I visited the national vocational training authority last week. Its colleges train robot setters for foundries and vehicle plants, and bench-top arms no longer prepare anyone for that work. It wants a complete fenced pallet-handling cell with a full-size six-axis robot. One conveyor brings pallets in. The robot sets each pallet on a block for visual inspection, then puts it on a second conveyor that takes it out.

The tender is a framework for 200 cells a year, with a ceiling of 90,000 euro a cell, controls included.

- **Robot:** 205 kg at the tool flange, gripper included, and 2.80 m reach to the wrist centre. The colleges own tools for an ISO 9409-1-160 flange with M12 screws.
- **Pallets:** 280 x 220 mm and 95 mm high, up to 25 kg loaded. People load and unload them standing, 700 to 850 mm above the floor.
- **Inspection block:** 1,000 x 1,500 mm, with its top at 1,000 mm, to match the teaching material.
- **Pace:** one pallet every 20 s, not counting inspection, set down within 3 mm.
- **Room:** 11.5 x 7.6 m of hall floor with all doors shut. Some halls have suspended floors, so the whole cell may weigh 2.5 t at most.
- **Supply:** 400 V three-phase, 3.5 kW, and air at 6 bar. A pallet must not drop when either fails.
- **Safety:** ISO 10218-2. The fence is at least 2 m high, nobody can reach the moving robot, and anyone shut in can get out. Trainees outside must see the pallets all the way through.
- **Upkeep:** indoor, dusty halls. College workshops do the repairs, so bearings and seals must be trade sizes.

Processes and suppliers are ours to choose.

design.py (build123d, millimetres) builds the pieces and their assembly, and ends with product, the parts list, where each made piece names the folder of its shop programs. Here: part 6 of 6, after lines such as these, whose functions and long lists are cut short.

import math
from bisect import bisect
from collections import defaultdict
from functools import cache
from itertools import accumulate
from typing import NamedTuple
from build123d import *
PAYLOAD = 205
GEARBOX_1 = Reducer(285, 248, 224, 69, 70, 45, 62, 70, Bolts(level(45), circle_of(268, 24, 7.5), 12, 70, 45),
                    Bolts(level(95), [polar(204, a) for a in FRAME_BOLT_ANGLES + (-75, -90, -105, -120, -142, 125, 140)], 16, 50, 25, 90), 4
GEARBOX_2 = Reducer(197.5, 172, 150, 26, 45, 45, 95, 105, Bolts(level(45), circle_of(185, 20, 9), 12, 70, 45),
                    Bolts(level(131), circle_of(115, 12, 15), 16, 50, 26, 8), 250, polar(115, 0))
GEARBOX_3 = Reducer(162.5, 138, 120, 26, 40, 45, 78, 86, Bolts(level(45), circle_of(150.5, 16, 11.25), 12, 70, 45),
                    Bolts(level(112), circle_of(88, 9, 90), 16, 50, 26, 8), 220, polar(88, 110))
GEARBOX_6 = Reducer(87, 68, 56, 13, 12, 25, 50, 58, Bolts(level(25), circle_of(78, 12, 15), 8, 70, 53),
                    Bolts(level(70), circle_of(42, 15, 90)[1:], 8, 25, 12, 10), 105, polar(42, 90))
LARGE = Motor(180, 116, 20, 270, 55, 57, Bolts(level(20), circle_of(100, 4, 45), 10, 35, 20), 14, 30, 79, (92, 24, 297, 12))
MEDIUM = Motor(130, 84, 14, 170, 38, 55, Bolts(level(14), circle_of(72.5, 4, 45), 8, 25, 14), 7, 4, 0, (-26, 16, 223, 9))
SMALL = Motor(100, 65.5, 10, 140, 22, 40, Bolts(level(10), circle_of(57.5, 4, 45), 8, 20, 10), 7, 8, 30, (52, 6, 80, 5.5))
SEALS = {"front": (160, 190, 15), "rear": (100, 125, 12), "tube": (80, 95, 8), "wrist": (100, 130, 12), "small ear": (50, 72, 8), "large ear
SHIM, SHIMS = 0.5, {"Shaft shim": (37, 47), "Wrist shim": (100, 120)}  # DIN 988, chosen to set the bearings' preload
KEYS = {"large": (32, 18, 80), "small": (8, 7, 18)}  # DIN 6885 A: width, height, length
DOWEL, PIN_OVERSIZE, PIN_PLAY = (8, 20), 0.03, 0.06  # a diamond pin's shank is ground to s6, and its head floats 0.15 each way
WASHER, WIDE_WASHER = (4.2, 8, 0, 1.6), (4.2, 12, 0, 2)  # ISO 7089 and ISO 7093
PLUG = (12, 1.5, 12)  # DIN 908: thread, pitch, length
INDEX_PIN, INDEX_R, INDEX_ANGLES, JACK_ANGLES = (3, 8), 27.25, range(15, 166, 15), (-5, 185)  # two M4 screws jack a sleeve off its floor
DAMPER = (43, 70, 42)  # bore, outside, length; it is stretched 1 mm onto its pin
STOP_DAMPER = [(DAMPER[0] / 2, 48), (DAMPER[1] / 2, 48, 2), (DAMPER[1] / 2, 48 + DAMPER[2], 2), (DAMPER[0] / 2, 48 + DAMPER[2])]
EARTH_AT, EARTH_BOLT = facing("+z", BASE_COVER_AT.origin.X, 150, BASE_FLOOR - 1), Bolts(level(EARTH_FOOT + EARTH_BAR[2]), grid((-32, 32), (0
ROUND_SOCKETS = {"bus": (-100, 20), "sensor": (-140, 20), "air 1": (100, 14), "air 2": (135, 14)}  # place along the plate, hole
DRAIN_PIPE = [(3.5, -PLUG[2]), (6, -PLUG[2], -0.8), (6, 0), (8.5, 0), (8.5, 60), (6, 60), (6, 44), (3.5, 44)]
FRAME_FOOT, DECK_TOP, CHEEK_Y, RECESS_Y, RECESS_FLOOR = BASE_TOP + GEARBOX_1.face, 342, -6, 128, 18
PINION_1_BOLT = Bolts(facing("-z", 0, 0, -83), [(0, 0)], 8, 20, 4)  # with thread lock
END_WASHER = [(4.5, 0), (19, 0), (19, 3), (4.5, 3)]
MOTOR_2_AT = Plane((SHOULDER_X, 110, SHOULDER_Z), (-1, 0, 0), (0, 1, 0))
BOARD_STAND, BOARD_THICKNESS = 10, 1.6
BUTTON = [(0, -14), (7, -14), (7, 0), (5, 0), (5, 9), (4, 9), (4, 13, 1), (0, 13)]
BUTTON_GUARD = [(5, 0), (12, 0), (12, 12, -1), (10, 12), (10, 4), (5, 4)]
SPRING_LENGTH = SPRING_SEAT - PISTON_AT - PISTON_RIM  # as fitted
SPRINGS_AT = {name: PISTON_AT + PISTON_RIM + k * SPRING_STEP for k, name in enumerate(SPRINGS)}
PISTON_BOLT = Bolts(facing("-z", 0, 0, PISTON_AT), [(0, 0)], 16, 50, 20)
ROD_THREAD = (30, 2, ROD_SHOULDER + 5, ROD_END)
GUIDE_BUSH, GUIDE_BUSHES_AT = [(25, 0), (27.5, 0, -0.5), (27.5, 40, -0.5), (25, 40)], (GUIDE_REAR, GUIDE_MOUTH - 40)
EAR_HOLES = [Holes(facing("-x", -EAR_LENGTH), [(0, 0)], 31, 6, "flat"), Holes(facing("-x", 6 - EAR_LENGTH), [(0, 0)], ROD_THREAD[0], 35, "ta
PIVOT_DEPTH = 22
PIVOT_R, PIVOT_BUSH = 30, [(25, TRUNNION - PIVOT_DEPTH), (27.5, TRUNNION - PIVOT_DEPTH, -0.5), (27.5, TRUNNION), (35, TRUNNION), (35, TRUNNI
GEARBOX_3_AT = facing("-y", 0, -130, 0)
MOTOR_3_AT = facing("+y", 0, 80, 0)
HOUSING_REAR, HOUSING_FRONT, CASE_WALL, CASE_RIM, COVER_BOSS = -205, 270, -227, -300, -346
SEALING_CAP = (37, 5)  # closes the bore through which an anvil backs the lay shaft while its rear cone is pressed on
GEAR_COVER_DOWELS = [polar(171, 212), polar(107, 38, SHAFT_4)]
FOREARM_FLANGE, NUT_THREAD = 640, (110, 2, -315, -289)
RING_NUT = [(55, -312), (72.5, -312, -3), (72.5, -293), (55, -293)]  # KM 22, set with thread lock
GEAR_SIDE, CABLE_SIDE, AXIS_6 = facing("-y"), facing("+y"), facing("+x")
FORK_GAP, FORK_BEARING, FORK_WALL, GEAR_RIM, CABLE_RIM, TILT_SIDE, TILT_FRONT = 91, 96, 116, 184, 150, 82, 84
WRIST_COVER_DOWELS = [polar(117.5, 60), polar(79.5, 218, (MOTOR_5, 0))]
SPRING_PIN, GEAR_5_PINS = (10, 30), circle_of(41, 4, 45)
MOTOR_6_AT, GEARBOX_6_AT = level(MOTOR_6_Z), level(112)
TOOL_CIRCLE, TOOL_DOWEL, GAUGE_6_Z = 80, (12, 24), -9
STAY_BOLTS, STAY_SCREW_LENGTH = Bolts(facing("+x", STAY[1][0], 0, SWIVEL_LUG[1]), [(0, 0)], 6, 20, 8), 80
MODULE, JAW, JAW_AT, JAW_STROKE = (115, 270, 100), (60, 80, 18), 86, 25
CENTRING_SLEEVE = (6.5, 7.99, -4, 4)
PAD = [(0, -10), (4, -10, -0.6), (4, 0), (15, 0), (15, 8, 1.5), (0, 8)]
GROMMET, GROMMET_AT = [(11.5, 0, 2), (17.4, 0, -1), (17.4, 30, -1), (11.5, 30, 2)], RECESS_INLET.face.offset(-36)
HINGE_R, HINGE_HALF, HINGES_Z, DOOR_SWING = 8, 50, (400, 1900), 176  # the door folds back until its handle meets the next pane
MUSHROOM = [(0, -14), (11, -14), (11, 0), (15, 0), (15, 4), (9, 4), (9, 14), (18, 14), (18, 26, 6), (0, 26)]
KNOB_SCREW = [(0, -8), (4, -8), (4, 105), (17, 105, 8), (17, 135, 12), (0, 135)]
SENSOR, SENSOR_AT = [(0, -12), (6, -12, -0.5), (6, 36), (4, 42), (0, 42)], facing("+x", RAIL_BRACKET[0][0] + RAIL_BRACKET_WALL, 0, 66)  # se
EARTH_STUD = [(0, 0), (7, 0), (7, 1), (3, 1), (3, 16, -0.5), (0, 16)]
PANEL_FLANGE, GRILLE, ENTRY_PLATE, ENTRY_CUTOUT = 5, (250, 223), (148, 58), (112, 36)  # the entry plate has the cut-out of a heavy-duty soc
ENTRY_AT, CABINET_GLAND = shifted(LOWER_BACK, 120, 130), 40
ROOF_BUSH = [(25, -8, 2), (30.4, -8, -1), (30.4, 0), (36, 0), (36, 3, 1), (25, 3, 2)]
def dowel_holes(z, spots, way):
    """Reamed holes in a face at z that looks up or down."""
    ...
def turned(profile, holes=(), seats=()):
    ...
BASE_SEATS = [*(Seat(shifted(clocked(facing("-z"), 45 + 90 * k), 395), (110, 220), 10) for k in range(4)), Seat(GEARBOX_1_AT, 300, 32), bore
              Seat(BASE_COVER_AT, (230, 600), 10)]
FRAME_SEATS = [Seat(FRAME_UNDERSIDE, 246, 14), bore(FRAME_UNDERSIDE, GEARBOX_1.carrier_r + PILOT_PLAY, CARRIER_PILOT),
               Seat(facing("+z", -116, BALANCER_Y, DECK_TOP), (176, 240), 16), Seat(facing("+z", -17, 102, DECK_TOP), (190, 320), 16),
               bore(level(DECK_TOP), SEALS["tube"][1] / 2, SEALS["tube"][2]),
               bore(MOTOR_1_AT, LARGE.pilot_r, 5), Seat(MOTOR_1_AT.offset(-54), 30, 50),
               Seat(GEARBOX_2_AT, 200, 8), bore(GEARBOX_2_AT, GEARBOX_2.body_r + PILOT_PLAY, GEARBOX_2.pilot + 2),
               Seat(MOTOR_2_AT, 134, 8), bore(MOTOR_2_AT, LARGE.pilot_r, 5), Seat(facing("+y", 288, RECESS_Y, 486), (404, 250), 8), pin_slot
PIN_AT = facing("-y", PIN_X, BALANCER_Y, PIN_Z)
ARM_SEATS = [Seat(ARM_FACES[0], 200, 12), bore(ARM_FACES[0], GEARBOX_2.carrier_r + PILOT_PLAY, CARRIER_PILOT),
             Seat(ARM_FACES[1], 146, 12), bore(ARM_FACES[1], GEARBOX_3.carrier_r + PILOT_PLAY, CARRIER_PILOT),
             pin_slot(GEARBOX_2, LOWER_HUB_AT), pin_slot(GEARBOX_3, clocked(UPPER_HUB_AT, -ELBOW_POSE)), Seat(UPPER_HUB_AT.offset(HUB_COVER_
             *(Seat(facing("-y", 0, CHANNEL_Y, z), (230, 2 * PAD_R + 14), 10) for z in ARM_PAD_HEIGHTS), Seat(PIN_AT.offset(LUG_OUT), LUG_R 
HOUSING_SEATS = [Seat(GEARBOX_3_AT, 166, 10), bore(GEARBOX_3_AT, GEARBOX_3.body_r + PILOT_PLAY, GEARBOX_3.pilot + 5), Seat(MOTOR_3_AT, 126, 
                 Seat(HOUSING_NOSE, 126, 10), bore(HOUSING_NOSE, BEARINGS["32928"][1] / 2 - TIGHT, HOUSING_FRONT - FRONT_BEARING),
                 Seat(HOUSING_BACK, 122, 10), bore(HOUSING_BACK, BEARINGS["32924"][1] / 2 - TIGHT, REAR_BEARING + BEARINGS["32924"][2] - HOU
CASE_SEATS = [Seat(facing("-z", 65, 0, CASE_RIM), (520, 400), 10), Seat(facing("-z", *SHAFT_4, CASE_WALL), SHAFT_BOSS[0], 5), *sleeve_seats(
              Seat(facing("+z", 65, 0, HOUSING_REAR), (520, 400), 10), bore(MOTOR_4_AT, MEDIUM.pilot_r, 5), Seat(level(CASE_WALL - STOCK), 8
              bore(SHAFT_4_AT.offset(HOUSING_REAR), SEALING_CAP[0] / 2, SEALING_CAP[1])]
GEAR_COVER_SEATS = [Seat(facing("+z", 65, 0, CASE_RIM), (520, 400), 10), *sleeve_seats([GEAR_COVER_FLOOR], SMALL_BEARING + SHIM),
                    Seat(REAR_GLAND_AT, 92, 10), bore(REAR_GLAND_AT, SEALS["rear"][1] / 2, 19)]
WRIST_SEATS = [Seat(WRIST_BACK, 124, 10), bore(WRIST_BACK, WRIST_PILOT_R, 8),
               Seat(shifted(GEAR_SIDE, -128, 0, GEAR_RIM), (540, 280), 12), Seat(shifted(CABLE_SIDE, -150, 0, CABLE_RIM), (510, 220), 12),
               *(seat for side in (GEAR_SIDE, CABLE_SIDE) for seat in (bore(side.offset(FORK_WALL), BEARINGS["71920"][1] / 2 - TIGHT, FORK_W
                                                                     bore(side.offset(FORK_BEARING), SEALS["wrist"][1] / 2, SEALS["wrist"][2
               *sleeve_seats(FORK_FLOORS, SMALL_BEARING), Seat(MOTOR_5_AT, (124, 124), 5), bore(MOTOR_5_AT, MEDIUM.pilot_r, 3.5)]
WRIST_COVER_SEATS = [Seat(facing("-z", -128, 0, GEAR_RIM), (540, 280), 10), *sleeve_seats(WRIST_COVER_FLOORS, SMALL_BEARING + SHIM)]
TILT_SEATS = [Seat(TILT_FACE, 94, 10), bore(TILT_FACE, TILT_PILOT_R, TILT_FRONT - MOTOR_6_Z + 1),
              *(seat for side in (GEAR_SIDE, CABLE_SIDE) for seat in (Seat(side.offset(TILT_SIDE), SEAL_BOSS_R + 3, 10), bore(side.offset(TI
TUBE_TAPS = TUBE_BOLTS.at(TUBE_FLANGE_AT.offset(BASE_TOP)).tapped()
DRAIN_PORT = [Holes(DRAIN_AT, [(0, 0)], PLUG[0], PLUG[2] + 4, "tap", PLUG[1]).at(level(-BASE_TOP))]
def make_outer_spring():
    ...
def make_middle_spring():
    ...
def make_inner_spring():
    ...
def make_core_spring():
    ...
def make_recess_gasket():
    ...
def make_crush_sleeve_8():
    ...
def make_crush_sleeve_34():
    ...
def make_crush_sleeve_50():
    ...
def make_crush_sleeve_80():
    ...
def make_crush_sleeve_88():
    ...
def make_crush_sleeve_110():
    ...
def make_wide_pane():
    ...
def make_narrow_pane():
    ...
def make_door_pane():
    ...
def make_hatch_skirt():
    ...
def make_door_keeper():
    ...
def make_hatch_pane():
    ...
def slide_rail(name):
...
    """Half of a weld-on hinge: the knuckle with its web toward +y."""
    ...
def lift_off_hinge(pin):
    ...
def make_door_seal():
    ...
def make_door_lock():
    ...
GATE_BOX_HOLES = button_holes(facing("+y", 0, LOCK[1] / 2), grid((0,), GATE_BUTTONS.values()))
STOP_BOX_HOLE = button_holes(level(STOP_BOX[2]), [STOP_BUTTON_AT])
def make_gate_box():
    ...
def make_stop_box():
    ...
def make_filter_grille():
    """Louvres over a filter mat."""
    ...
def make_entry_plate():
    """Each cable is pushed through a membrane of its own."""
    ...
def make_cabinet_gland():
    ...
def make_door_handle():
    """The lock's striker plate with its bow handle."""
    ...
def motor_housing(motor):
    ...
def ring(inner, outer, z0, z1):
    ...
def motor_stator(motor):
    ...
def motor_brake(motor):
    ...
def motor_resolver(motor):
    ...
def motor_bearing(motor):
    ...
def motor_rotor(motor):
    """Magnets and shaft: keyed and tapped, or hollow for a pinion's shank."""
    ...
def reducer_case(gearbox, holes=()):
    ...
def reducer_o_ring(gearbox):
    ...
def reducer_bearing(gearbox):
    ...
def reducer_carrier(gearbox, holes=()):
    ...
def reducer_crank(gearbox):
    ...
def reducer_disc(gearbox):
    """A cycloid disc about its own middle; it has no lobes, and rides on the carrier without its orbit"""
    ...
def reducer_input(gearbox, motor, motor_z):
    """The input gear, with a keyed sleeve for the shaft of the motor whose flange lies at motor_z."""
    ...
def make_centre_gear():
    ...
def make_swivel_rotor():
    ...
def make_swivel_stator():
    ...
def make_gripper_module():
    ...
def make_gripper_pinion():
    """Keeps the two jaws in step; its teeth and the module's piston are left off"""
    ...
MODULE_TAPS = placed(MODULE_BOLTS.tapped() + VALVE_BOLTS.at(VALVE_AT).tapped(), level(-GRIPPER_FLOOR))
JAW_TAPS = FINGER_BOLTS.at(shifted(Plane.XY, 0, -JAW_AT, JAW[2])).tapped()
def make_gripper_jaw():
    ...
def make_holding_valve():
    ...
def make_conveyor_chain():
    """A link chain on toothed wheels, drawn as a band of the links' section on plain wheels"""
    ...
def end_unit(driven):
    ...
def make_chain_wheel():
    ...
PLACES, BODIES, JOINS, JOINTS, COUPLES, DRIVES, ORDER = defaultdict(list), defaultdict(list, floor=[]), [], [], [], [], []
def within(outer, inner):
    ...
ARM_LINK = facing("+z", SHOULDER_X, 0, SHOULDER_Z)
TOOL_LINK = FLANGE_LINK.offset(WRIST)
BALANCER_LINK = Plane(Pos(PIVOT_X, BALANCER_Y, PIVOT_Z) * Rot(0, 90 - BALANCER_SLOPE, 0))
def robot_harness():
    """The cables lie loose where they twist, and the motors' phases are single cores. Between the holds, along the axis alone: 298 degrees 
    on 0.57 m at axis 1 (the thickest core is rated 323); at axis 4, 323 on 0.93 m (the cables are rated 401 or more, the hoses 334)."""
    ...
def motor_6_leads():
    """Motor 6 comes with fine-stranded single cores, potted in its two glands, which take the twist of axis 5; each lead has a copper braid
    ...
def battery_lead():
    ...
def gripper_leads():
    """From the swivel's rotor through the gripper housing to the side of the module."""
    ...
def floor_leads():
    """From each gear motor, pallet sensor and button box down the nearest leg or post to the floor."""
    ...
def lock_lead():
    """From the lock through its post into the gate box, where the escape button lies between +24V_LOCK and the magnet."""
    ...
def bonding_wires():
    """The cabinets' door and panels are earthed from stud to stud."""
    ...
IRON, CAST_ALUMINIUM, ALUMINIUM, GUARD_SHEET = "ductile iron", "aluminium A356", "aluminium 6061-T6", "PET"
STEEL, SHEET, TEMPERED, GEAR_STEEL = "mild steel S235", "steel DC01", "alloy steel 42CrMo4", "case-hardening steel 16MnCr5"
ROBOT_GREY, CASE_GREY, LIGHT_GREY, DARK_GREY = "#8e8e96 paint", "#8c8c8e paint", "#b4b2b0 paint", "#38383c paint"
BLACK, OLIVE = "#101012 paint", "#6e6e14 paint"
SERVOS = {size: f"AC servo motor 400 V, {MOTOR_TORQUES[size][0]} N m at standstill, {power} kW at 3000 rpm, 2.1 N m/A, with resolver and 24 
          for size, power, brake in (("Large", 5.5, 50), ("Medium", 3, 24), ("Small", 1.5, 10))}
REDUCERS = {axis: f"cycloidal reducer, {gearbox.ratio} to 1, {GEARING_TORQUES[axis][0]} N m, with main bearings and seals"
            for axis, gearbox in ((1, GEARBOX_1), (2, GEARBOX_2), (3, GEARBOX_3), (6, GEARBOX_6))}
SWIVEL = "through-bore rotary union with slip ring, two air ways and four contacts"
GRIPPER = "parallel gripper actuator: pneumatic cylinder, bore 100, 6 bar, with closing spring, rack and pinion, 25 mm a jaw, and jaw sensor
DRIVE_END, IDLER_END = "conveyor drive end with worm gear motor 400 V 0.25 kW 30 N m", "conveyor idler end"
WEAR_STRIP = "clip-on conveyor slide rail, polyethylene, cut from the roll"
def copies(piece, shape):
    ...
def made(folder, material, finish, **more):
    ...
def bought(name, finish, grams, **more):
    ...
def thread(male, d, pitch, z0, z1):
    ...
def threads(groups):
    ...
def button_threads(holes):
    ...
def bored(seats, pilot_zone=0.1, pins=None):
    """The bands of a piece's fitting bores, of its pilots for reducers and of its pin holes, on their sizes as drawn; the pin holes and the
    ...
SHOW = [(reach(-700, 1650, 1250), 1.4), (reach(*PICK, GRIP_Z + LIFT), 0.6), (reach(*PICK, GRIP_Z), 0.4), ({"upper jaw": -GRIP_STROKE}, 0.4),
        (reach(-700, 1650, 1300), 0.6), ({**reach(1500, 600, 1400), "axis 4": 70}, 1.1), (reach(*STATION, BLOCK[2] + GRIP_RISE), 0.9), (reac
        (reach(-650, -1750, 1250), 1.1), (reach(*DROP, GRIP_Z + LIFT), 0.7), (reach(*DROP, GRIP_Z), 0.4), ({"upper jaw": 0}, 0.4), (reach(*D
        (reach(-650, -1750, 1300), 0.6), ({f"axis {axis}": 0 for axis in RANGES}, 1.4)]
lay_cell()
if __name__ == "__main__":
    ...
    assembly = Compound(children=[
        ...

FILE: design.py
        *copies("Cabinet frame", make_cabinet_frame()),  # Cabinet frame
        *copies("Control strip", make_control_strip()),  # Control strip
        *copies("Cabinet roof", make_cabinet_roof()),  # Cabinet roof
        *copies("Roof skirt", make_roof_skirt()),  # Roof skirt
        *copies("Upper cabinet shell", make_upper_cabinet_shell()),  # Upper cabinet shell
        *copies("Upper cabinet panel", make_upper_cabinet_panel()),  # Upper cabinet panel
        *copies("Cabinet door", make_cabinet_door()),  # Cabinet door
        *copies("Cabinet step", make_cabinet_step()),  # Cabinet step
        *copies("Crush sleeve 8", make_crush_sleeve_8()),  # Crush sleeve 8
        *copies("Crush sleeve 34", make_crush_sleeve_34()),  # Crush sleeve 34
        *copies("Crush sleeve 50", make_crush_sleeve_50()),  # Crush sleeve 50
        *copies("Crush sleeve 80", make_crush_sleeve_80()),  # Crush sleeve 80
        *copies("Crush sleeve 88", make_crush_sleeve_88()),  # Crush sleeve 88
        *copies("Crush sleeve 110", make_crush_sleeve_110()),  # Crush sleeve 110
        *copies("Recess gasket", make_recess_gasket()),  # Recess gasket
        *copies("Outer spring", make_outer_spring()),  # Outer spring
        *copies("Middle spring", make_middle_spring()),  # Middle spring
        *copies("Inner spring", make_inner_spring()),  # Inner spring
        *copies("Core spring", make_core_spring()),  # Core spring
        *copies("Large motor housing", motor_housing(LARGE)),  # Large motor housing
        *copies("Large motor stator", motor_stator(LARGE)),  # Large motor stator
        *copies("Large motor brake", motor_brake(LARGE)),  # Large motor brake
        *copies("Large motor resolver", motor_resolver(LARGE)),  # Large motor resolver
        *copies("Large motor bearing", motor_bearing(LARGE)),  # Large motor bearing
        *copies("Large motor rotor", motor_rotor(LARGE)),  # Large motor rotor
        *copies("Medium motor housing", motor_housing(MEDIUM)),  # Medium motor housing
        *copies("Medium motor stator", motor_stator(MEDIUM)),  # Medium motor stator
        *copies("Medium motor brake", motor_brake(MEDIUM)),  # Medium motor brake
        *copies("Medium motor resolver", motor_resolver(MEDIUM)),  # Medium motor resolver
        *copies("Medium motor bearing", motor_bearing(MEDIUM)),  # Medium motor bearing
        *copies("Medium motor rotor", motor_rotor(MEDIUM)),  # Medium motor rotor
        *copies("Small motor housing", motor_housing(SMALL)),  # Small motor housing
        *copies("Small motor stator", motor_stator(SMALL)),  # Small motor stator
        *copies("Small motor brake", motor_brake(SMALL)),  # Small motor brake
        *copies("Small motor resolver", motor_resolver(SMALL)),  # Small motor resolver
        *copies("Small motor bearing", motor_bearing(SMALL)),  # Small motor bearing
        *copies("Small motor rotor", motor_rotor(SMALL)),  # Small motor rotor
        *copies("Gearbox 1 case", reducer_case(GEARBOX_1, DRAIN_PORT)),  # Gearbox 1 case
        *copies("Gearbox 1 carrier", reducer_carrier(GEARBOX_1, TUBE_TAPS)),  # Gearbox 1 carrier
        *copies("Gearbox 1 main bearing", reducer_bearing(GEARBOX_1)),  # Gearbox 1 main bearing
        *copies("Gearbox 1 crankshaft", reducer_crank(GEARBOX_1)),  # Gearbox 1 crankshaft
        *copies("Gearbox 1 cycloid disc", reducer_disc(GEARBOX_1)),  # Gearbox 1 cycloid disc
        *copies("Gearbox 1 input gear", make_centre_gear()),  # Gearbox 1 input gear
        *copies("Gearbox 2 case", reducer_case(GEARBOX_2)),  # Gearbox 2 case
        *copies("Gearbox 2 carrier", reducer_carrier(GEARBOX_2)),  # Gearbox 2 carrier
        *copies("Gearbox 2 main bearing", reducer_bearing(GEARBOX_2)),  # Gearbox 2 main bearing
        *copies("Gearbox 2 crankshaft", reducer_crank(GEARBOX_2)),  # Gearbox 2 crankshaft
        *copies("Gearbox 2 cycloid disc", reducer_disc(GEARBOX_2)),  # Gearbox 2 cycloid disc
        *copies("Gearbox 2 input gear", reducer_input(GEARBOX_2, LARGE, CHEEK_Y - MOTOR_2_AT.origin.Y)),  # Gearbox 2 input gear
        *copies("Gearbox 3 case", reducer_case(GEARBOX_3)),  # Gearbox 3 case
        *copies("Gearbox 3 carrier", reducer_carrier(GEARBOX_3)),  # Gearbox 3 carrier
        *copies("Gearbox 3 main bearing", reducer_bearing(GEARBOX_3)),  # Gearbox 3 main bearing
        *copies("Gearbox 3 crankshaft", reducer_crank(GEARBOX_3)),  # Gearbox 3 crankshaft
        *copies("Gearbox 3 cycloid disc", reducer_disc(GEARBOX_3)),  # Gearbox 3 cycloid disc
        *copies("Gearbox 3 input gear", reducer_input(GEARBOX_3, LARGE, GEARBOX_3_AT.origin.Y - MOTOR_3_AT.origin.Y)),  # Gearbox 3 input gear
        *copies("Gearbox 6 case", reducer_case(GEARBOX_6)),  # Gearbox 6 case
        *copies("Gearbox 6 carrier", reducer_carrier(GEARBOX_6)),  # Gearbox 6 carrier
        *copies("Gearbox 6 main bearing", reducer_bearing(GEARBOX_6)),  # Gearbox 6 main bearing
        *copies("Gearbox 6 crankshaft", reducer_crank(GEARBOX_6)),  # Gearbox 6 crankshaft
        *copies("Gearbox 6 cycloid disc", reducer_disc(GEARBOX_6)),  # Gearbox 6 cycloid disc
        *copies("Gearbox 6 input gear", reducer_input(GEARBOX_6, SMALL, MOTOR_6_AT.origin.Z - GEARBOX_6_AT.origin.Z)),  # Gearbox 6 input gear
        *copies("Gearbox 2 O-ring", reducer_o_ring(GEARBOX_2)),  # Gearbox 2 O-ring
        *copies("Gearbox 3 O-ring", reducer_o_ring(GEARBOX_3)),  # Gearbox 3 O-ring
        *copies("Gearbox 6 O-ring", reducer_o_ring(GEARBOX_6)),  # Gearbox 6 O-ring
        *copies("Bearing 32928 inner ring", bearing_ring("32928", True)),  # Bearing 32928 inner ring
        *copies("Bearing 32928 outer ring", bearing_ring("32928", False)),  # Bearing 32928 outer ring
        *copies("Bearing 32924 inner ring", bearing_ring("32924", True)),  # Bearing 32924 inner ring
        *copies("Bearing 32924 outer ring", bearing_ring("32924", False)),  # Bearing 32924 outer ring
        *copies("Bearing 32005 inner ring", bearing_ring("32005", True)),  # Bearing 32005 inner ring
        *copies("Bearing 32005 outer ring", bearing_ring("32005", False)),  # Bearing 32005 outer ring
        *copies("Bearing 71920 inner ring", bearing_ring("71920", True)),  # Bearing 71920 inner ring
        *copies("Bearing 71920 outer ring", bearing_ring("71920", False)),  # Bearing 71920 outer ring
        *copies("Bearing 22208 inner ring", bearing_ring("22208", True)),  # Bearing 22208 inner ring
        *copies("Bearing 22208 outer ring", bearing_ring("22208", False)),  # Bearing 22208 outer ring
        *copies("Front seal", lip_seal("front")),  # Front seal
        *copies("Rear seal", lip_seal("rear")),  # Rear seal
        *copies("Sealing cap", make_sealing_cap()),  # Sealing cap
        *copies("Tube seal", lip_seal("tube")),  # Tube seal
        *copies("Wrist seal", lip_seal("wrist")),  # Wrist seal
        *copies("Small ear seal", lip_seal("small ear")),  # Small ear seal
        *copies("Large ear seal", lip_seal("large ear")),  # Large ear seal
        *copies("Stop damper", turned(STOP_DAMPER)),  # Stop damper
        *copies("Guide bush", turned(GUIDE_BUSH)),  # Guide bush
        *copies("Pivot bush", turned(PIVOT_BUSH)),  # Pivot bush
        *copies("End washer", turned(END_WASHER)),  # End washer
        *copies("Ring nut", make_ring_nut()),  # Ring nut
        *copies("Key 32x18", parallel_key(*KEYS["large"])),  # Key 32x18
        *copies("Key 8x7", parallel_key(*KEYS["small"])),  # Key 8x7
        *copies("Dowel 3x8", dowel(*INDEX_PIN)),  # Dowel 3x8
        *copies("Dowel 8x20", dowel(*DOWEL)),  # Dowel 8x20
        *copies("Spring pin 10x30", make_spring_pin()),  # Spring pin 10x30
        *copies("Dowel 12x24", dowel(*TOOL_DOWEL)),  # Dowel 12x24
        *copies("Oil plug", make_oil_plug()),  # Oil plug
        *copies("Jack hole plug", make_oil_plug()),  # Jack hole plug
        *copies("Drain pipe", turned(DRAIN_PIPE)),  # Drain pipe
        *copies("Wide washer 8", ring(*WIDE_WASHER)),  # Wide washer 8
        *copies("Washer 8", ring(*WASHER)),  # Washer 8
        *copies("Flange nut M8", make_flange_nut()),  # Flange nut M8
        *copies("Lock nut M4", make_lock_nut()),  # Lock nut M4
        *copies("Earth screw", cap_screw(EARTH_BOLT.size, EARTH_BOLT.length)),  # Earth screw
        *copies("Earth bar", make_earth_bar()),  # Earth bar
        *copies("Shaft shim", shim("Shaft shim")),  # Shaft shim
        *copies("Wrist shim", shim("Wrist shim")),  # Wrist shim
        *copies("Panel nut M12", nut(12, 17, 4)),  # Panel nut M12
        *copies("Panel nut M14", nut(14, 19, 4)),  # Panel nut M14
        *copies("Panel nut M20", nut(20, 24, 4)),  # Panel nut M20
        *copies("Panel nut M22", nut(22, 27, 4)),  # Panel nut M22
        *copies("Panel nut M40", nut(CABINET_GLAND, 46, 5)),  # Panel nut M40
        *copies("Standoff", make_standoff()),  # Standoff
        *copies("Backup battery", make_battery()),  # Backup battery
        *copies("Brake button", turned(BUTTON)),  # Brake button
        *copies("Button guard", turned(BUTTON_GUARD)),  # Button guard
        *copies("Arm gland", flanged_gland("arm")),  # Arm gland
        *copies("Rear gland", flanged_gland("rear")),  # Rear gland
        *copies("Power socket", make_power_socket()),  # Power socket
        *copies("Signal socket", bulkhead(ROUND_SOCKETS["bus"][1])),  # Signal socket
        *copies("Air coupling", bulkhead(ROUND_SOCKETS["air 1"][1])),  # Air coupling
        *copies("Swivel rotor", make_swivel_rotor()),  # Swivel rotor
        *copies("Swivel stator", make_swivel_stator()),  # Swivel stator
        *copies("Gripper module", make_gripper_module()),  # Gripper module
        *copies("Gripper jaw", make_gripper_jaw()),  # Gripper jaw
        *copies("Holding valve", make_holding_valve()),  # Holding valve
        *copies("Centring sleeve", ring(*CENTRING_SLEEVE)),  # Centring sleeve
        *copies("Gripper pad", turned(PAD)),  # Gripper pad
        *copies("Conveyor chain", make_conveyor_chain()),  # Conveyor chain
        *copies("Upper inner slide rail", slide_rail("Upper inner slide rail")),  # Upper inner slide rail
        *copies("Upper outer slide rail", slide_rail("Upper outer slide rail")),  # Upper outer slide rail
        *copies("Lower inner slide rail", slide_rail("Lower inner slide rail")),  # Lower inner slide rail
        *copies("Lower outer slide rail", slide_rail("Lower outer slide rail")),  # Lower outer slide rail
        *copies("Drive unit", end_unit(True)),  # Drive unit
        *copies("Drive wheel", make_chain_wheel()),  # Drive wheel
        *copies("Idler unit", end_unit(False)),  # Idler unit
        *copies("Idler wheel", make_chain_wheel()),  # Idler wheel
        *copies("Pallet sensor", turned(SENSOR)),  # Pallet sensor
        *copies("Post cap", make_post_cap()),  # Post cap
        *copies("Door keeper", make_door_keeper()),  # Door keeper
        *copies("Wide pane", make_wide_pane()),  # Wide pane
        *copies("Hatch pane", make_hatch_pane()),  # Hatch pane
        *copies("Narrow pane", make_narrow_pane()),  # Narrow pane
        *copies("Door pane", make_door_pane()),  # Door pane
        *copies("Hatch skirt", make_hatch_skirt()),  # Hatch skirt
        *copies("Hinge pin half", hinge_half(True)),  # Hinge pin half
        *copies("Hinge socket half", hinge_half(False)),  # Hinge socket half
        *copies("Cabinet hinge pin", lift_off_hinge(True)),  # Cabinet hinge pin
        *copies("Cabinet hinge socket", lift_off_hinge(False)),  # Cabinet hinge socket
        *copies("Door seal", make_door_seal()),  # Door seal
        *copies("Filter grille", make_filter_grille()),  # Filter grille
        *copies("Entry plate", make_entry_plate()),  # Entry plate
        *copies("Cabinet gland", make_cabinet_gland()),  # Cabinet gland
        *copies("Roof bush", turned(ROOF_BUSH)),  # Roof bush
        *copies("Earth stud", turned(EARTH_STUD)),  # Earth stud
        *copies("Earth nut", nut(6, 10, 5.2)),  # Earth nut
        *copies("Door lock", make_door_lock()),  # Door lock
        *copies("Door handle", make_door_handle()),  # Door handle
        *copies("Gate box", make_gate_box()),  # Gate box
        *copies("Stop box", make_stop_box()),  # Stop box
        *copies("Stop button", turned(MUSHROOM)),  # Stop button
        *copies("Escape button", turned(MUSHROOM)),  # Escape button
        *copies("Main switch", panel_control(34, 36)),  # Main switch
        *copies("Emergency stop", panel_control(28, 32)),  # Emergency stop
        *copies("Motors on button", panel_control(15, 14)),  # Motors on button
        *copies("Mode selector", panel_control(15, 26)),  # Mode selector
        *copies("Stop screw", turned(KNOB_SCREW)),  # Stop screw
        *copies("Gripper pinion", make_gripper_pinion()),  # Gripper pinion
        *copies("Grommet", turned(GROMMET)),  # Grommet
        *copies("Cable clip", cable_clip("motor")),  # Cable clip
        *copies("Sensor clip", cable_clip("sensor")),  # Sensor clip
        *copies("Diamond pin", make_diamond_pin()),  # Diamond pin
        *copies("Set screw M10x16", make_set_screw()),  # Set screw M10x16
        *copies("Screw M3x6", cap_screw(3, 6)),  # Screw M3x6
        *copies("Screw M4x12", cap_screw(4, 12)),  # Screw M4x12
        *copies("Screw M4x14", cap_screw(4, 14)),  # Screw M4x14
        *copies("Screw M6x8", cap_screw(6, 8)),  # Screw M6x8
        *copies("Screw M6x16", cap_screw(6, 16)),  # Screw M6x16
        *copies("Screw M6x20", cap_screw(6, 20)),  # Screw M6x20
        *copies("Screw M6x30", cap_screw(6, 30)),  # Screw M6x30
        *copies("Screw M6x35", cap_screw(6, 35)),  # Screw M6x35
        *copies("Screw M8x20", cap_screw(8, 20)),  # Screw M8x20
        *copies("Screw M8x25", cap_screw(8, 25)),  # Screw M8x25
        *copies("Screw M8x30", cap_screw(8, 30)),  # Screw M8x30
        *copies("Screw M8x50", cap_screw(8, 50)),  # Screw M8x50
        *copies("Screw M8x70", cap_screw(8, 70)),  # Screw M8x70
        *copies("Screw M8x80", cap_screw(8, 80)),  # Screw M8x80
        *copies("Screw M8x90", cap_screw(8, 90)),  # Screw M8x90
        *copies("Screw M8x100", cap_screw(8, 100)),  # Screw M8x100
        *copies("Screw M8x110", cap_screw(8, 110)),  # Screw M8x110
        *copies("Screw M8x120", cap_screw(8, 120)),  # Screw M8x120
        *copies("Screw M10x30", cap_screw(10, 30)),  # Screw M10x30
        *copies("Screw M10x35", cap_screw(10, 35)),  # Screw M10x35
        *copies("Screw M10x40", cap_screw(10, 40)),  # Screw M10x40
        *copies("Screw M12x30", cap_screw(12, 30)),  # Screw M12x30
        *copies("Screw M12x50", cap_screw(12, 50)),  # Screw M12x50
        *copies("Screw M12x70", cap_screw(12, 70)),  # Screw M12x70
        *copies("Screw M16x50", cap_screw(16, 50)),  # Screw M16x50
        *copies("Screw M16x90", cap_screw(16, 90)),  # Screw M16x90
        *copies("Screw M20x50", cap_screw(20, 50)),  # Screw M20x50
        *copies("Hose clamp 35x40", hose_clamp("base")),  # Hose clamp 35x40
        *copies("Hose clamp 35x106", hose_clamp("frame")),  # Hose clamp 35x106
        *copies("Hose clamp 31x130", hose_clamp("cradle right")),  # Hose clamp 31x130
        *copies("Hose clamp 31x42", hose_clamp("arm low")),  # Hose clamp 31x42
        *copies("Hose clamp 27x42", hose_clamp("arm high 3")),  # Hose clamp 27x42
        *copies("Hose clamp 18x70", hose_clamp("neck")),  # Hose clamp 18x70
        *copies("Hose clamp 27x80", hose_clamp("forearm")),  # Hose clamp 27x80
        *copies("Hose clamp 27x30", hose_clamp("tool")),  # Hose clamp 27x30
        *copies("Hose clamp 5x30", hose_clamp("motor lead")),  # Hose clamp 5x30
    ])
    product = {
        "name": "Six-axis industrial robot cell",
        "yearly": 200,
        "pieces": {
            "Base": made("base", IRON, ROBOT_GREY),
            "Frame": made("frame", IRON, ROBOT_GREY),
            "Cradle": made("cradle", IRON, ROBOT_GREY),
            "Balancer housing": made("balancer_housing", IRON, ROBOT_GREY),
            "Lower arm": made("lower_arm", IRON, ROBOT_GREY),
            "Arm housing": made("arm_housing", IRON, ROBOT_GREY),
            "Gear case": made("gear_case", IRON, ROBOT_GREY),
            "Forearm": made("forearm", IRON, ROBOT_GREY, threads=[thread(True, *NUT_THREAD)]),
            "Wrist fork": made("wrist_fork", IRON, ROBOT_GREY),
            "Tilt housing": made("tilt_housing", IRON, ROBOT_GREY),
            "Gear cover": made("gear_cover", CAST_ALUMINIUM, ROBOT_GREY),
            "Wrist cover": made("wrist_cover", CAST_ALUMINIUM, ROBOT_GREY),
            "Cable cover": made("cable_cover", CAST_ALUMINIUM, ROBOT_GREY),
            "Gripper housing": made("gripper_housing", CAST_ALUMINIUM, ROBOT_GREY),
            "Pallet": made("pallet", CAST_ALUMINIUM, ROBOT_GREY),
            "Finger": made("finger", CAST_ALUMINIUM, OLIVE),
            "Stop pin": made("stop_pin", TEMPERED, "blackened steel"),
            "Ear pin": made("ear_pin", TEMPERED, "blackened steel"),
            "Ear sleeve": made("ear_sleeve", TEMPERED, "blackened steel"),
            "Balancer pivot": made("balancer_pivot", TEMPERED, "blackened steel"),
            "Rod ear": made("rod_ear", TEMPERED, "blackened steel", threads=threads(EAR_HOLES)),
            "Piston rod": made("piston_rod", TEMPERED, "steel", threads=[thread(True, *ROD_THREAD), *threads(PISTON_BOLT.tapped())]),
            "Wrist hub": made("wrist_hub", TEMPERED, "steel"),
            "Eccentric sleeve": made("eccentric_sleeve", "steel C45", "steel"),
            "Preload ring": made("preload_ring", "steel C45", "steel"),
            "Tool flange": made("tool_flange", TEMPERED, "steel"),
            "Cable tube": made("cable_tube", STEEL, "blackened steel"),
            "Cable tube flange": made("cable_tube_flange", STEEL, "blackened steel"),
            "Piston": made("piston", "steel C45", "blackened steel"),
            "Rod guide": made("rod_guide", "steel C45", "blackened steel"),
            "Motor flange": made("motor_flange", "steel C45", ROBOT_GREY),
            "Balancer cap": made("balancer_cap", ALUMINIUM, ROBOT_GREY),
            "Gripper neck": made("gripper_neck", ALUMINIUM, ROBOT_GREY),
            "Axis 1 pinion": made("axis_1_pinion", TEMPERED, "steel"),
            "Motor pinion": made("motor_pinion", GEAR_STEEL, "steel"),
            "Axis 4 gear": made("axis_4_gear", GEAR_STEEL, "steel"),
            "Axis 4 pinion shaft": made("axis_4_pinion_shaft", GEAR_STEEL, "steel"),
            "Axis 4 wheel": made("axis_4_wheel", GEAR_STEEL, "steel"),
            "Axis 5 gear": made("axis_5_gear", GEAR_STEEL, "steel"),
            "Axis 5 first shaft": made("axis_5_first_shaft", GEAR_STEEL, "steel"),
            "Axis 5 first wheel": made("axis_5_first_wheel", GEAR_STEEL, "steel"),
            "Axis 5 second shaft": made("axis_5_second_shaft", GEAR_STEEL, "steel"),
            "Axis 5 second wheel": made("axis_5_second_wheel", GEAR_STEEL, "steel"),
            "Base cover": made("base_cover", STEEL, ROBOT_GREY),
            "Rating plate": made("rating_plate", SHEET, DARK_GREY),
            "Connector plate": made("connector_plate", STEEL, ROBOT_GREY),
            "Recess cover": made("recess_cover", STEEL, ROBOT_GREY),
            "Hub cover": made("hub_cover", STEEL, ROBOT_GREY),
            "Balancer end plate": made("balancer_end_plate", STEEL, ROBOT_GREY),
            "Hose channel": made("hose_channel", SHEET, ROBOT_GREY),
            "Swivel stay": made("swivel_stay", STEEL, BLACK),
            "Hose bracket": made("hose_bracket", STEEL, BLACK),
            "Measuring board": made("measuring_board", "FR4", "green"),
            "Brake release board": made("brake_release_board", "FR4", "green"),
            "Fence post": made("fence_post", STEEL, BLACK),
            "Lock post": made("lock_post", STEEL, BLACK),
            "End stop": made("end_stop", STEEL, BLACK, threads=threads(END_STOP_TAPS)),
            "Stop tab": made("stop_tab", STEEL, BLACK),
            "Post foot": made("post_foot", STEEL, BLACK),
            "Panel stile": made("panel_stile", STEEL, BLACK),
            "Wide rail": made("wide_rail", STEEL, BLACK),
            "Hatch rail": made("hatch_rail", STEEL, BLACK),
            "Narrow rail": made("narrow_rail", STEEL, BLACK),
            "Hatch jamb": made("hatch_jamb", STEEL, BLACK),
            "Hatch sill": made("hatch_sill", STEEL, BLACK),
            "Door stile": made("door_stile", STEEL, BLACK),
            "Door rail": made("door_rail", STEEL, BLACK),
            "Door lintel": made("door_lintel", STEEL, BLACK),
            "Inner guide rail": made("inner_guide_rail", STEEL, BLACK),
            "Outer guide rail": made("outer_guide_rail", STEEL, BLACK),
            "Rail bracket": made("rail_bracket", STEEL, BLACK),
            "Tunnel guard": made("tunnel_guard", GUARD_SHEET, "clear"),
            "Tunnel floor": made("tunnel_floor", GUARD_SHEET, "clear"),
            "Tunnel apron": made("tunnel_apron", GUARD_SHEET, "clear"),
            "Conveyor beam": made("conveyor_beam", "aluminium 6063-T6", "aluminium"),
            "Conveyor leg": made("conveyor_leg", STEEL, DARK_GREY),
            "End leg": made("end_leg", STEEL, DARK_GREY),
            "Leg saddle": made("leg_saddle", STEEL, DARK_GREY),
            "Wide saddle": made("wide_saddle", STEEL, DARK_GREY),
            "Leg gusset": made("leg_gusset", STEEL, DARK_GREY),
            "Leg foot": made("leg_foot", STEEL, LIGHT_GREY),
            "Block top": made("block_top", STEEL, CASE_GREY),
            "Block side": made("block_side", STEEL, CASE_GREY),
            "Block end": made("block_end", STEEL, CASE_GREY),
            "Block rib": made("block_rib", STEEL, CASE_GREY),
            "Door lug": made("door_lug", STEEL, CASE_GREY),
            "Cabinet side": made("cabinet_side", SHEET, BLACK),
            "Cabinet back": made("cabinet_back", SHEET, BLACK),
            "Cabinet floor": made("cabinet_floor", SHEET, BLACK),
            "Cabinet frame": made("cabinet_frame", SHEET, BLACK),
            "Control strip": made("control_strip", SHEET, BLACK),
            "Cabinet roof": made("cabinet_roof", SHEET, CASE_GREY),
            "Roof skirt": made("roof_skirt", SHEET, CASE_GREY),
            "Upper cabinet shell": made("upper_cabinet_shell", SHEET, CASE_GREY),
            "Upper cabinet panel": made("upper_cabinet_panel", SHEET, CASE_GREY),
            "Cabinet door": made("cabinet_door", SHEET, LIGHT_GREY),
            "Cabinet step": made("cabinet_step", SHEET, LIGHT_GREY),
            "Crush sleeve 8": made("crush_sleeve_8", "structural steel S355", "zinc steel"),
            "Crush sleeve 34": made("crush_sleeve_34", "structural steel S355", "zinc steel"),
            "Crush sleeve 50": made("crush_sleeve_50", "structural steel S355", "zinc steel"),
            "Crush sleeve 80": made("crush_sleeve_80", "structural steel S355", "zinc steel"),
            "Crush sleeve 88": made("crush_sleeve_88", "structural steel S355", "zinc steel"),
            "Crush sleeve 110": made("crush_sleeve_110", "structural steel S355", "zinc steel"),
            "Recess gasket": made("recess_gasket", "rubber NBR", "black rubber"),
            "Outer spring": made("outer_spring", "spring steel", "blackened steel"),
            "Middle spring": made("middle_spring", "spring steel", "blackened steel"),
            "Inner spring": made("inner_spring", "spring steel", "blackened steel"),
            "Core spring": made("core_spring", "spring steel", "blackened steel"),

            "Large motor housing": bought(SERVOS["Large"], ROBOT_GREY, 7000),
            "Large motor stator": bought(SERVOS["Large"], "copper", 9500),
            "Large motor brake": bought(SERVOS["Large"], "blackened steel", 3200),
            "Large motor resolver": bought(SERVOS["Large"], "aluminium", 300),
            "Large motor bearing": bought(SERVOS["Large"], "steel", 250),
            "Large motor rotor": bought(SERVOS["Large"], "steel", 6000, threads=threads(PINION_1_BOLT.tapped())),
            "Medium motor housing": bought(SERVOS["Medium"], ROBOT_GREY, 2900),
            "Medium motor stator": bought(SERVOS["Medium"], "copper", 4200),
            "Medium motor brake": bought(SERVOS["Medium"], "blackened steel", 1300),
            "Medium motor resolver": bought(SERVOS["Medium"], "aluminium", 200),
            "Medium motor bearing": bought(SERVOS["Medium"], "steel", 120),
            "Medium motor rotor": bought(SERVOS["Medium"], "steel", 2600),
            "Small motor housing": bought(SERVOS["Small"], ROBOT_GREY, 1300),
            "Small motor stator": bought(SERVOS["Small"], "copper", 2000),
            "Small motor brake": bought(SERVOS["Small"], "blackened steel", 600),
            "Small motor resolver": bought(SERVOS["Small"], "aluminium", 150),
            "Small motor bearing": bought(SERVOS["Small"], "steel", 60),
            "Small motor rotor": bought(SERVOS["Small"], "steel", 1200),
            "Gearbox 1 case": bought(REDUCERS[1], ROBOT_GREY, 50000, threads=threads(DRAIN_PORT)),
            "Gearbox 1 carrier": bought(REDUCERS[1], "steel", 62000, threads=threads(GEARBOX_1.carrier_bolts.tapped() + TUBE_TAPS)),
            "Gearbox 1 main bearing": bought(REDUCERS[1], "steel", 5000),
            "Gearbox 1 crankshaft": bought(REDUCERS[1], "steel", 1600),
            "Gearbox 1 cycloid disc": bought(REDUCERS[1], "steel", 9000),
            "Gearbox 1 input gear": bought(REDUCERS[1], "steel", 7000),
            "Gearbox 2 case": bought(REDUCERS[2], ROBOT_GREY, 25000),
            "Gearbox 2 carrier": bought(REDUCERS[2], "steel", 40000, threads=threads(GEARBOX_2.carrier_bolts.tapped())),
            "Gearbox 2 main bearing": bought(REDUCERS[2], "steel", 3000),
            "Gearbox 2 crankshaft": bought(REDUCERS[2], "steel", 1000),
            "Gearbox 2 cycloid disc": bought(REDUCERS[2], "steel", 6000),
            "Gearbox 2 input gear": bought(REDUCERS[2], "steel", 1100),
            "Gearbox 3 case": bought(REDUCERS[3], ROBOT_GREY, 15000),
            "Gearbox 3 carrier": bought(REDUCERS[3], "steel", 18000, threads=threads(GEARBOX_3.carrier_bolts.tapped())),
            "Gearbox 3 main bearing": bought(REDUCERS[3], "steel", 1500),
            "Gearbox 3 crankshaft": bought(REDUCERS[3], "steel", 500),
            "Gearbox 3 cycloid disc": bought(REDUCERS[3], "steel", 3000),
            "Gearbox 3 input gear": bought(REDUCERS[3], "steel", 3000),
            "Gearbox 6 case": bought(REDUCERS[6], ROBOT_GREY, 2000),
            "Gearbox 6 carrier": bought(REDUCERS[6], "steel", 2400, threads=threads(GEARBOX_6.carrier_bolts.tapped())),
            "Gearbox 6 main bearing": bought(REDUCERS[6], "steel", 250),
            "Gearbox 6 crankshaft": bought(REDUCERS[6], "steel", 60),
            "Gearbox 6 cycloid disc": bought(REDUCERS[6], "steel", 400),
            "Gearbox 6 input gear": bought(REDUCERS[6], "steel", 80),
            "Gearbox 2 O-ring": bought(REDUCERS[2], "black rubber", 9, material="rubber NBR"),
            "Gearbox 3 O-ring": bought(REDUCERS[3], "black rubber", 7, material="rubber NBR"),
            "Gearbox 6 O-ring": bought(REDUCERS[6], "black rubber", 4, material="rubber NBR"),
            "Bearing 32928 inner ring": bought("taper roller bearing 32928", "steel", 1250),
            "Bearing 32928 outer ring": bought("taper roller bearing 32928", "steel", 1250),
            "Bearing 32924 inner ring": bought("taper roller bearing 32924", "steel", 900),
            "Bearing 32924 outer ring": bought("taper roller bearing 32924", "steel", 900),
            "Bearing 32005 inner ring": bought("taper roller bearing 32005", "steel", 55),
            "Bearing 32005 outer ring": bought("taper roller bearing 32005", "steel", 55),
            "Bearing 71920 inner ring": bought("angular contact ball bearing 71920", "steel", 400),
            "Bearing 71920 outer ring": bought("angular contact ball bearing 71920", "steel", 400),
            "Bearing 22208 inner ring": bought("spherical roller bearing 22208", "steel", 260),
            "Bearing 22208 outer ring": bought("spherical roller bearing 22208", "steel", 260),
            "Front seal": bought("rotary shaft seal %d x %d x %d, NBR" % SEALS["front"], "black rubber", 150, material="rubber NBR"),
            "Rear seal": bought("rotary shaft seal %d x %d x %d, NBR" % SEALS["rear"], "black rubber", 70, material="rubber NBR"),
            "Sealing cap": bought("gearbox end cap %d x %d, NBR on a steel cup" % SEALING_CAP, "black rubber", 9, material="rubber NBR"),
            "Tube seal": bought("rotary shaft seal %d x %d x %d, NBR" % SEALS["tube"], "black rubber", 30, material="rubber NBR"),
            "Wrist seal": bought("rotary shaft seal %d x %d x %d, NBR" % SEALS["wrist"], "black rubber", 85, material="rubber NBR"),
            "Small ear seal": bought("rotary shaft seal %d x %d x %d, NBR" % SEALS["small ear"], "black rubber", 28, material="rubber NBR"),
            "Large ear seal": bought("rotary shaft seal %d x %d x %d, NBR" % SEALS["large ear"], "black rubber", 36, material="rubber NBR"),
            "Stop damper": bought("polyurethane damper sleeve %d x %d x %d" % DAMPER, "black rubber", 120, material="TPU"),
            "Guide bush": bought("wrapped plain bush 50 x 55 x 40, PTFE lined", "bronze", 120),
            "Pivot bush": bought(f"flanged plain bush 50 x 55 x {PIVOT_DEPTH}, PTFE lined", "bronze", 100),
            "End washer": bought("shaft end washer 9 x 38 x 3", "steel", 25),
            "Ring nut": bought("locking shaft nut KM 22, M110 x 2", "steel", 950, threads=[thread(False, *NUT_THREAD[:2], RING_NUT[0][1], RING_NUT[-1][1])]),
            "Key 32x18": bought("parallel key DIN 6885 A %d x %d x %d" % KEYS["large"], "steel", 330),
            "Key 8x7": bought("parallel key DIN 6885 A %d x %d x %d" % KEYS["small"], "steel", 6),
            "Dowel 3x8": {"bought": "ISO2338 3x8"},
            "Dowel 8x20": {"bought": "ISO2338 8x20"},
            "Spring pin 10x30": bought("coiled spring pin %d x %d, heavy duty, ISO 8748" % SPRING_PIN, "blackened steel", 13),
            "Dowel 12x24": {"bought": "ISO2338 12x24"},
            "Oil plug": bought("screw plug DIN908 M12x1.5 with seal, hexagon socket 6", "zinc steel", 12, threads=[thread(True, *PLUG[:2], 0, -PLUG[2])]),
            "Jack hole plug": bought("steel screw plug DIN908 M12x1.5, hexagon socket 6, black", "blackened steel", 12, threads=[thread(True, *PLUG[:2], 0, -PLUG[2])]),
            "Drain pipe": bought("extension nipple M12x1.5 x 60, male-female, with thread sealant", "zinc steel", 85,
                                 threads=[thread(True, *PLUG[:2], 0, -PLUG[2]), thread(False, *PLUG[:2], DRAIN_PIPE[5][1], DRAIN_PIPE[6][1])]),
            "Wide washer 8": bought("wide washer ISO 7093 8.4 x 24 x 2", "zinc steel", 6),
            "Washer 8": {"bought": "ISO7089 M8"},
            "Flange nut M8": bought("serrated flange nut M8, class 8, zinc plated, DIN 6923", "zinc steel", 8, threads=[thread(False, 8, 1.25, 0, 8)]),
            "Lock nut M4": {"bought": "ISO10511 M4"},
            "Earth screw": {"bought": "ISO4762 M6x25"},
            "Earth bar": bought("brass earth bar, eight screw terminals to 6 mm2", "brass", 70),
            "Shaft shim": bought("shim ring DIN 988 %d x %d x 0.5" % SHIMS["Shaft shim"], "steel", 3),
            "Wrist shim": bought("shim ring DIN 988 %d x %d x 0.5" % SHIMS["Wrist shim"], "steel", 14),
            "Panel nut M12": bought("panel nut M12 x 1", "nickel", 4, threads=[thread(False, 12, 1, 0, 4)]),
            "Panel nut M14": bought("panel nut M14 x 1", "nickel", 6, threads=[thread(False, 14, 1, 0, 4)]),
            "Panel nut M20": bought("panel nut M20 x 1", "nickel", 6, threads=[thread(False, 20, 1, 0, 4)]),
            "Panel nut M22": bought("panel nut M22 x 1", "nickel", 6, threads=[thread(False, 22, 1, 0, 4)]),
            "Panel nut M40": bought("gland lock nut M40 x 1.5", "nickel", 24, threads=[thread(False, CABINET_GLAND, 1.5, 0, 5)]),
            "Standoff": bought("hexagon standoff M3 x 10, male-female", "brass", 2, threads=[thread(True, 3, 0.5, 0, -6), thread(False, 3, 0.5, BOARD_STAND, BOARD_STAND - 7)]),
            "Backup battery": bought("lithium backup battery 3.6 V in a flanged holder", "black plastic", 70),
            "Brake button": bought("sealed push button M10 with solder pins, changeover, 24 V 3 A", "black plastic", 8, threads=[thread(True, 10, 0.75, 1, 9)]),
            "Button guard": bought("guard collar nut M10 x 0.75 for a push button", "zinc steel", 16, threads=[thread(False, 10, 0.75, 0, 4)]),
            "Arm gland": bought("split flanged cable gland, flange 84", "black plastic", 70),
            "Rear gland": bought("split flanged conduit gland 35 mm, flange 164", "black plastic", 190),
            "Power socket": bought("heavy-duty bulkhead socket, size 16 B, 32 poles 500 V 16 A", DARK_GREY, 280),
            "Signal socket": bought("M23 panel socket, 12 poles", "nickel", 60, threads=[thread(True, 20, 1, 0, -12)]),
            "Air coupling": bought("push-in bulkhead coupling for 6 mm hose", "nickel", 25, threads=[thread(True, 14, 1, 0, -12)]),
            "Swivel rotor": bought(SWIVEL, "aluminium", 1700),
            "Swivel stator": bought(SWIVEL, ROBOT_GREY, 1200, threads=threads(STAY_BOLTS.tapped())),
            "Gripper module": bought(GRIPPER, "aluminium", 7000, threads=threads(MODULE_TAPS)),
            "Gripper jaw": bought(GRIPPER, "steel", 1200, threads=threads(JAW_TAPS)),
            "Holding valve": bought("pressure-holding block with two pilot-operated check valves, 10 bar, flanged on with O-rings", "aluminium", 130),
            "Centring sleeve": bought("hardened centring sleeve 16 x 13 x 8", "steel", 4),
            "Gripper pad": bought("polyurethane gripper pad 30 x 8 on an M8 stud", "black rubber", 22, material="TPU", threads=[thread(True, 8, 1.25, 0, -10)]),
            "Conveyor chain": bought("side-flexing acetal conveyor chain, 70 wide", "#a4a4a8 plastic", 7500, material="acetal (POM)"),
            "Upper inner slide rail": bought(WEAR_STRIP, "white plastic", 140, material="HDPE", flexible=True),
            "Upper outer slide rail": bought(WEAR_STRIP, "white plastic", 140, material="HDPE", flexible=True),
            "Lower inner slide rail": bought(WEAR_STRIP, "white plastic", 140, material="HDPE", flexible=True),
            "Lower outer slide rail": bought(WEAR_STRIP, "white plastic", 140, material="HDPE", flexible=True),
            "Drive unit": bought(DRIVE_END, ROBOT_GREY, 11000),
            "Drive wheel": bought(DRIVE_END, "black plastic", 700),
            "Idler unit": bought(IDLER_END, ROBOT_GREY, 900),
            "Idler wheel": bought(IDLER_END, "black plastic", 600),
            "Pallet sensor": bought("photoelectric proximity sensor M12, 24 V, range 50, with lead", "nickel", 30, threads=[thread(True, 12, 1, -12, 36)]),
            "Post cap": bought("tube plug 50 x 50", "black plastic", 18, material="HDPE"),
            "Door keeper": made("door_keeper", STEEL, BLACK),
            "Wide pane": made("wide_pane", GUARD_SHEET, "clear"),
            "Hatch pane": made("hatch_pane", GUARD_SHEET, "clear"),
            "Narrow pane": made("narrow_pane", GUARD_SHEET, "clear"),
            "Door pane": made("door_pane", GUARD_SHEET, "clear"),
            "Hatch skirt": made("hatch_skirt", GUARD_SHEET, "clear"),
            "Hinge pin half": bought("weld-on hinge 100 x 16", BLACK, 120, material=STEEL),
            "Hinge socket half": bought("weld-on hinge 100 x 16", BLACK, 100, material=STEEL),
            "Cabinet hinge pin": bought("weld-on lift-off hinge 12 x 60", BLACK, 50, material=STEEL),
            "Cabinet hinge socket": bought("weld-on lift-off hinge 12 x 60", LIGHT_GREY, 40, material=STEEL),
            "Door seal": bought("self-adhesive EPDM foam strip 10 x 4, 2.8 m", "black rubber", 20, material="foam"),
            "Filter grille": bought("filter grille %d for a cut-out of %d, IP54, with mat" % GRILLE, DARK_GREY, 450),
            "Entry plate": bought("cable entry plate 24 B, 14 membranes, IP65", "black plastic", 70),
            "Cabinet gland": bought("screening cable gland M40 x 1.5", "nickel", 150, threads=[thread(True, CABINET_GLAND, 1.5, 0, -10)]),
            "Roof bush": bought("push-in rubber cable bush for a hole of 60", "black rubber", 16, material="rubber NBR"),
            "Earth stud": bought("flanged earthing weld stud M6 x 16, steel 4.8, copper plated", "copper", 4, material=STEEL, threads=[thread(True, 6, 1, 2, 16)]),
            "Earth nut": bought("hexagon nut M6 with captive toothed washer", "zinc steel", 3, threads=[thread(False, 6, 1, 0, 5.2)]),
            "Door lock": bought("magnetic guard lock with two safety contacts, 24 V", LIGHT_GREY, 500),
            "Door handle": bought("weld-on striker with handle", LIGHT_GREY, 900, material=STEEL),
            "Gate box": bought("push-button box with terminals, two places M22", DARK_GREY, 220, threads=button_threads(GATE_BOX_HOLES)),
            "Stop box": bought("push-button box with terminals, one place M22", DARK_GREY, 120, threads=button_threads(STOP_BOX_HOLE)),
            "Stop button": bought("latching emergency stop mushroom button M22, two break contacts", "#c0281e plastic", 45, threads=[thread(True, 22, 1, 0, MUSHROOM[0][1])]),
            "Escape button": bought("latching escape release mushroom button M22, break contact 24 V 2 A", "#1e8c3c plastic", 45, threads=[thread(True, 22, 1, 0, MUSHROOM[0][1])]),
            "Main switch": bought("rotary main switch 3 x 32 A", "#a02028 plastic", 90, threads=[thread(True, 22, 1, -2, -14)]),
            "Emergency stop": bought("emergency stop button, two channels", "#c0281e plastic", 90, threads=[thread(True, 22, 1, -2, -14)]),
            "Motors on button": bought("lit push button 22 mm", "white plastic", 90, threads=[thread(True, 22, 1, -2, -14)]),
            "Mode selector": bought("key selector switch 22 mm", "black plastic", 90, threads=[thread(True, 22, 1, -2, -14)]),
            "Stop screw": bought("knob screw M8 x 110", "black plastic", 60, threads=[thread(True, 8, 1.25, -8, 100)]),
            "Gripper pinion": bought(GRIPPER, "steel", 85),
            "Grommet": bought("split rubber grommet 23 x 34 x 30", "black rubber", 18, material="rubber NBR"),
            "Cable clip": bought("self-adhesive cable clip 10 mm", "black plastic", 3, material="PA6"),
            "Sensor clip": bought("self-adhesive cable clip 5 mm", "black plastic", 3, material="PA6"),
            "Diamond pin": bought("hardened and ground diamond dowel pin 8 x 20", "steel", 7),
            "Set screw M10x16": {"bought": "ISO4026 M10x16"},
            "Screw M3x6": {"bought": "ISO4762 M3x6"},
            "Screw M4x12": {"bought": "ISO4762 M4x12"},
            "Screw M4x14": {"bought": "ISO4762 M4x14"},
            "Screw M6x8": {"bought": "ISO4762 M6x8"},
            "Screw M6x16": {"bought": "ISO4762 M6x16"},
            "Screw M6x20": {"bought": "ISO4762 M6x20"},
            "Screw M6x30": {"bought": "ISO4762 M6x30"},
            "Screw M6x35": {"bought": "ISO4762 M6x35"},
            "Screw M8x20": {"bought": "ISO4762 M8x20"},
            "Screw M8x25": {"bought": "ISO4762 M8x25"},
            "Screw M8x30": {"bought": "ISO4762 M8x30"},
            "Screw M8x50": {"bought": "ISO4762 M8x50"},
            "Screw M8x70": {"bought": "ISO4762 M8x70"},
            "Screw M8x80": {"bought": "ISO4762 M8x80"},
            "Screw M8x90": {"bought": "ISO4762 M8x90"},
            "Screw M8x100": {"bought": "ISO4762 M8x100"},
            "Screw M8x110": {"bought": "ISO4762 M8x110"},
            "Screw M8x120": {"bought": "ISO4762 M8x120"},
            "Screw M10x30": {"bought": "ISO4762 M10x30"},
            "Screw M10x35": {"bought": "ISO4762 M10x35"},
            "Screw M10x40": {"bought": "ISO4762 M10x40"},
            "Screw M12x30": {"bought": "ISO4762 M12x30"},
            "Screw M12x50": {"bought": "ISO4762 M12x50"},
            "Screw M12x70": {"bought": "ISO4762 M12x70"},
            "Screw M16x50": {"bought": "ISO4762 M16x50"},
            "Screw M16x90": {"bought": "ISO4762 M16x90"},
            "Screw M20x50": {"bought": "ISO4762 M20x50"},
            "Hose clamp 35x40": bought("rubber-lined hose clamp 35 mm on an M8 stud", BLACK, 100, threads=[thread(True, 8, 1.25, 0, -10)]),
            "Hose clamp 35x106": bought("rubber-lined hose clamp 35 mm on an M8 stud", BLACK, 166, threads=[thread(True, 8, 1.25, 0, -10)]),
            "Hose clamp 31x130": bought("rubber-lined hose clamp 31 mm on an M8 stud", BLACK, 190, threads=[thread(True, 8, 1.25, 0, -10)]),
            "Hose clamp 31x42": bought("rubber-lined hose clamp 31 mm on an M8 stud", BLACK, 102, threads=[thread(True, 8, 1.25, 0, -10)]),
            "Hose clamp 27x42": bought("rubber-lined hose clamp 27 mm on an M8 stud", BLACK, 102, threads=[thread(True, 8, 1.25, 0, -10)]),
            "Hose clamp 18x70": bought("rubber-lined hose clamp 18 mm on an M8 stud", BLACK, 130, threads=[thread(True, 8, 1.25, 0, -10)]),
            "Hose clamp 27x80": bought("rubber-lined hose clamp 27 mm on an M8 stud", BLACK, 140, threads=[thread(True, 8, 1.25, 0, -10)]),
            "Hose clamp 27x30": bought("rubber-lined hose clamp 27 mm on an M8 stud", BLACK, 90, threads=[thread(True, 8, 1.25, 0, -10)]),
            "Hose clamp 5x30": bought("rubber-lined hose clamp 5 mm on an M8 stud", BLACK, 45, threads=[thread(True, 8, 1.25, 0, -10)]),
        },
        "bodies": dict(BODIES),
        "joins": JOINS,  # welds are MAG seams; bought bushes, seals, dowels and plugs are drawn without the oversize that holds them
        "joints": JOINTS,  # each axis has the robot's whole range; the controller keeps arm and tool off block, conveyors and fence
        "couples": COUPLES,
        "drives": DRIVES,  # the balancer takes 10.6 of the 13.8 kN m that axis 2 holds at full reach; the drive holds most at 30 degrees, 90% of its rating
        "loops": [{"between": ["piston", "lower arm"], "at": list(within(ARM_LINK, PIN_AT).origin), "axis": [0, 1, 0]}],
        "stops": [{"joint": "door", "at": 0, "between": ["Door handle-1", "Door lock-1"]}, {"joint": "door", "at": DOOR_SWING, "between": ["Door handle-1", "Wide pane-12"]},
                  *({"joint": "upper jaw", "at": end, "between": ["Gripper jaw-1", "Gripper module-1"]} for end in (-JAW_STROKE, 0))],
        "springs": [{"copy": f"{name.capitalize()} spring-1", "from": ["balancer", list(BALANCER_LINK.offset(z + SPRING_LENGTH).origin)],
                     "to": ["piston", list(BALANCER_LINK.offset(z).origin)]} for name, z in SPRINGS_AT.items()],
        # The controller feeds the base's sockets: 400 V from its six drives (14, 8 and 3.5 A, with peaks of 34, 17 and 7.6 A under a
        # second), and 24 V 3.2 A that holds the brakes open (fuse 5 A); the two-channel stop cuts both with two contactors in series.
        # A standing 24 V (fuse 2 A) reaches a brake only through two pressed buttons, and 24 V 0.25 A feeds the measuring board (fuse 0.5 A).
        # Each motor has three screened phase cores and an earth core from the base, a brake cable from the brake release board and a resolver cable to the
        # measuring board, which a 3.6 V cell keeps counting turns when the 24 V is off. Earth comes in on the socket's leading contact. Two hoses at
        # 6 bar and the jaw sensor's lead pass through the swivel. The gripper's valve, the wiring behind the cabinet's switches and
        # the floor cables to robot, conveyors, pallet sensors, emergency stops and gate are left out with the controller
        "harnesses": [robot_harness(), *motor_6_leads(), battery_lead(), *gripper_leads(), *floor_leads(), lock_lead(), *bonding_wires()],
        # The payload is the flange's, gripper included; the jaws press with 1.8 kN, and hold a part of 30 kg three times over.
        "tools": [{"on": "Tool flange-1", "at": list(TOOL_LINK.origin), "payload_kg": PAYLOAD}],
        "tolerances": {"Base": bored(BASE_SEATS), "Arm housing": bored(HOUSING_SEATS), "Tilt housing": bored(TILT_SEATS),
                       "Gear case": bored(CASE_SEATS, pins=dowel_holes(CASE_RIM, GEAR_COVER_DOWELS, "-z")),
                       "Gear cover": bored(GEAR_COVER_SEATS, pins=dowel_holes(CASE_RIM, GEAR_COVER_DOWELS, "+z")),
                       "Wrist fork": bored(WRIST_SEATS, pins=dowel_holes(GEAR_RIM, WRIST_COVER_DOWELS, "+z").at(GEAR_SIDE)),
                       "Wrist cover": bored(WRIST_COVER_SEATS, pins=dowel_holes(GEAR_RIM, WRIST_COVER_DOWELS, "-z")),
                       "Frame": bored(FRAME_SEATS), "Lower arm": bored(ARM_SEATS, 0.2)},  # calibration takes up the arm's length
        "order": ORDER,
        "show": [{"move": move, "seconds": seconds} for move, seconds in SHOW],
        "stands": False,
        # Base and feet take floor anchors, which belong to the site; block and cabinets only stand on the floor
        "mounted": [name for name in BODIES["floor"] if name.rpartition("-")[0] in ("Base", "Post foot", "Leg foot", "Block side", "Cabinet side")],
        "spec": {"grams": 2132000, "volts": 400, "watts": 3500, "mates": [["Tool flange-1", "PCD 160"]]},
    }
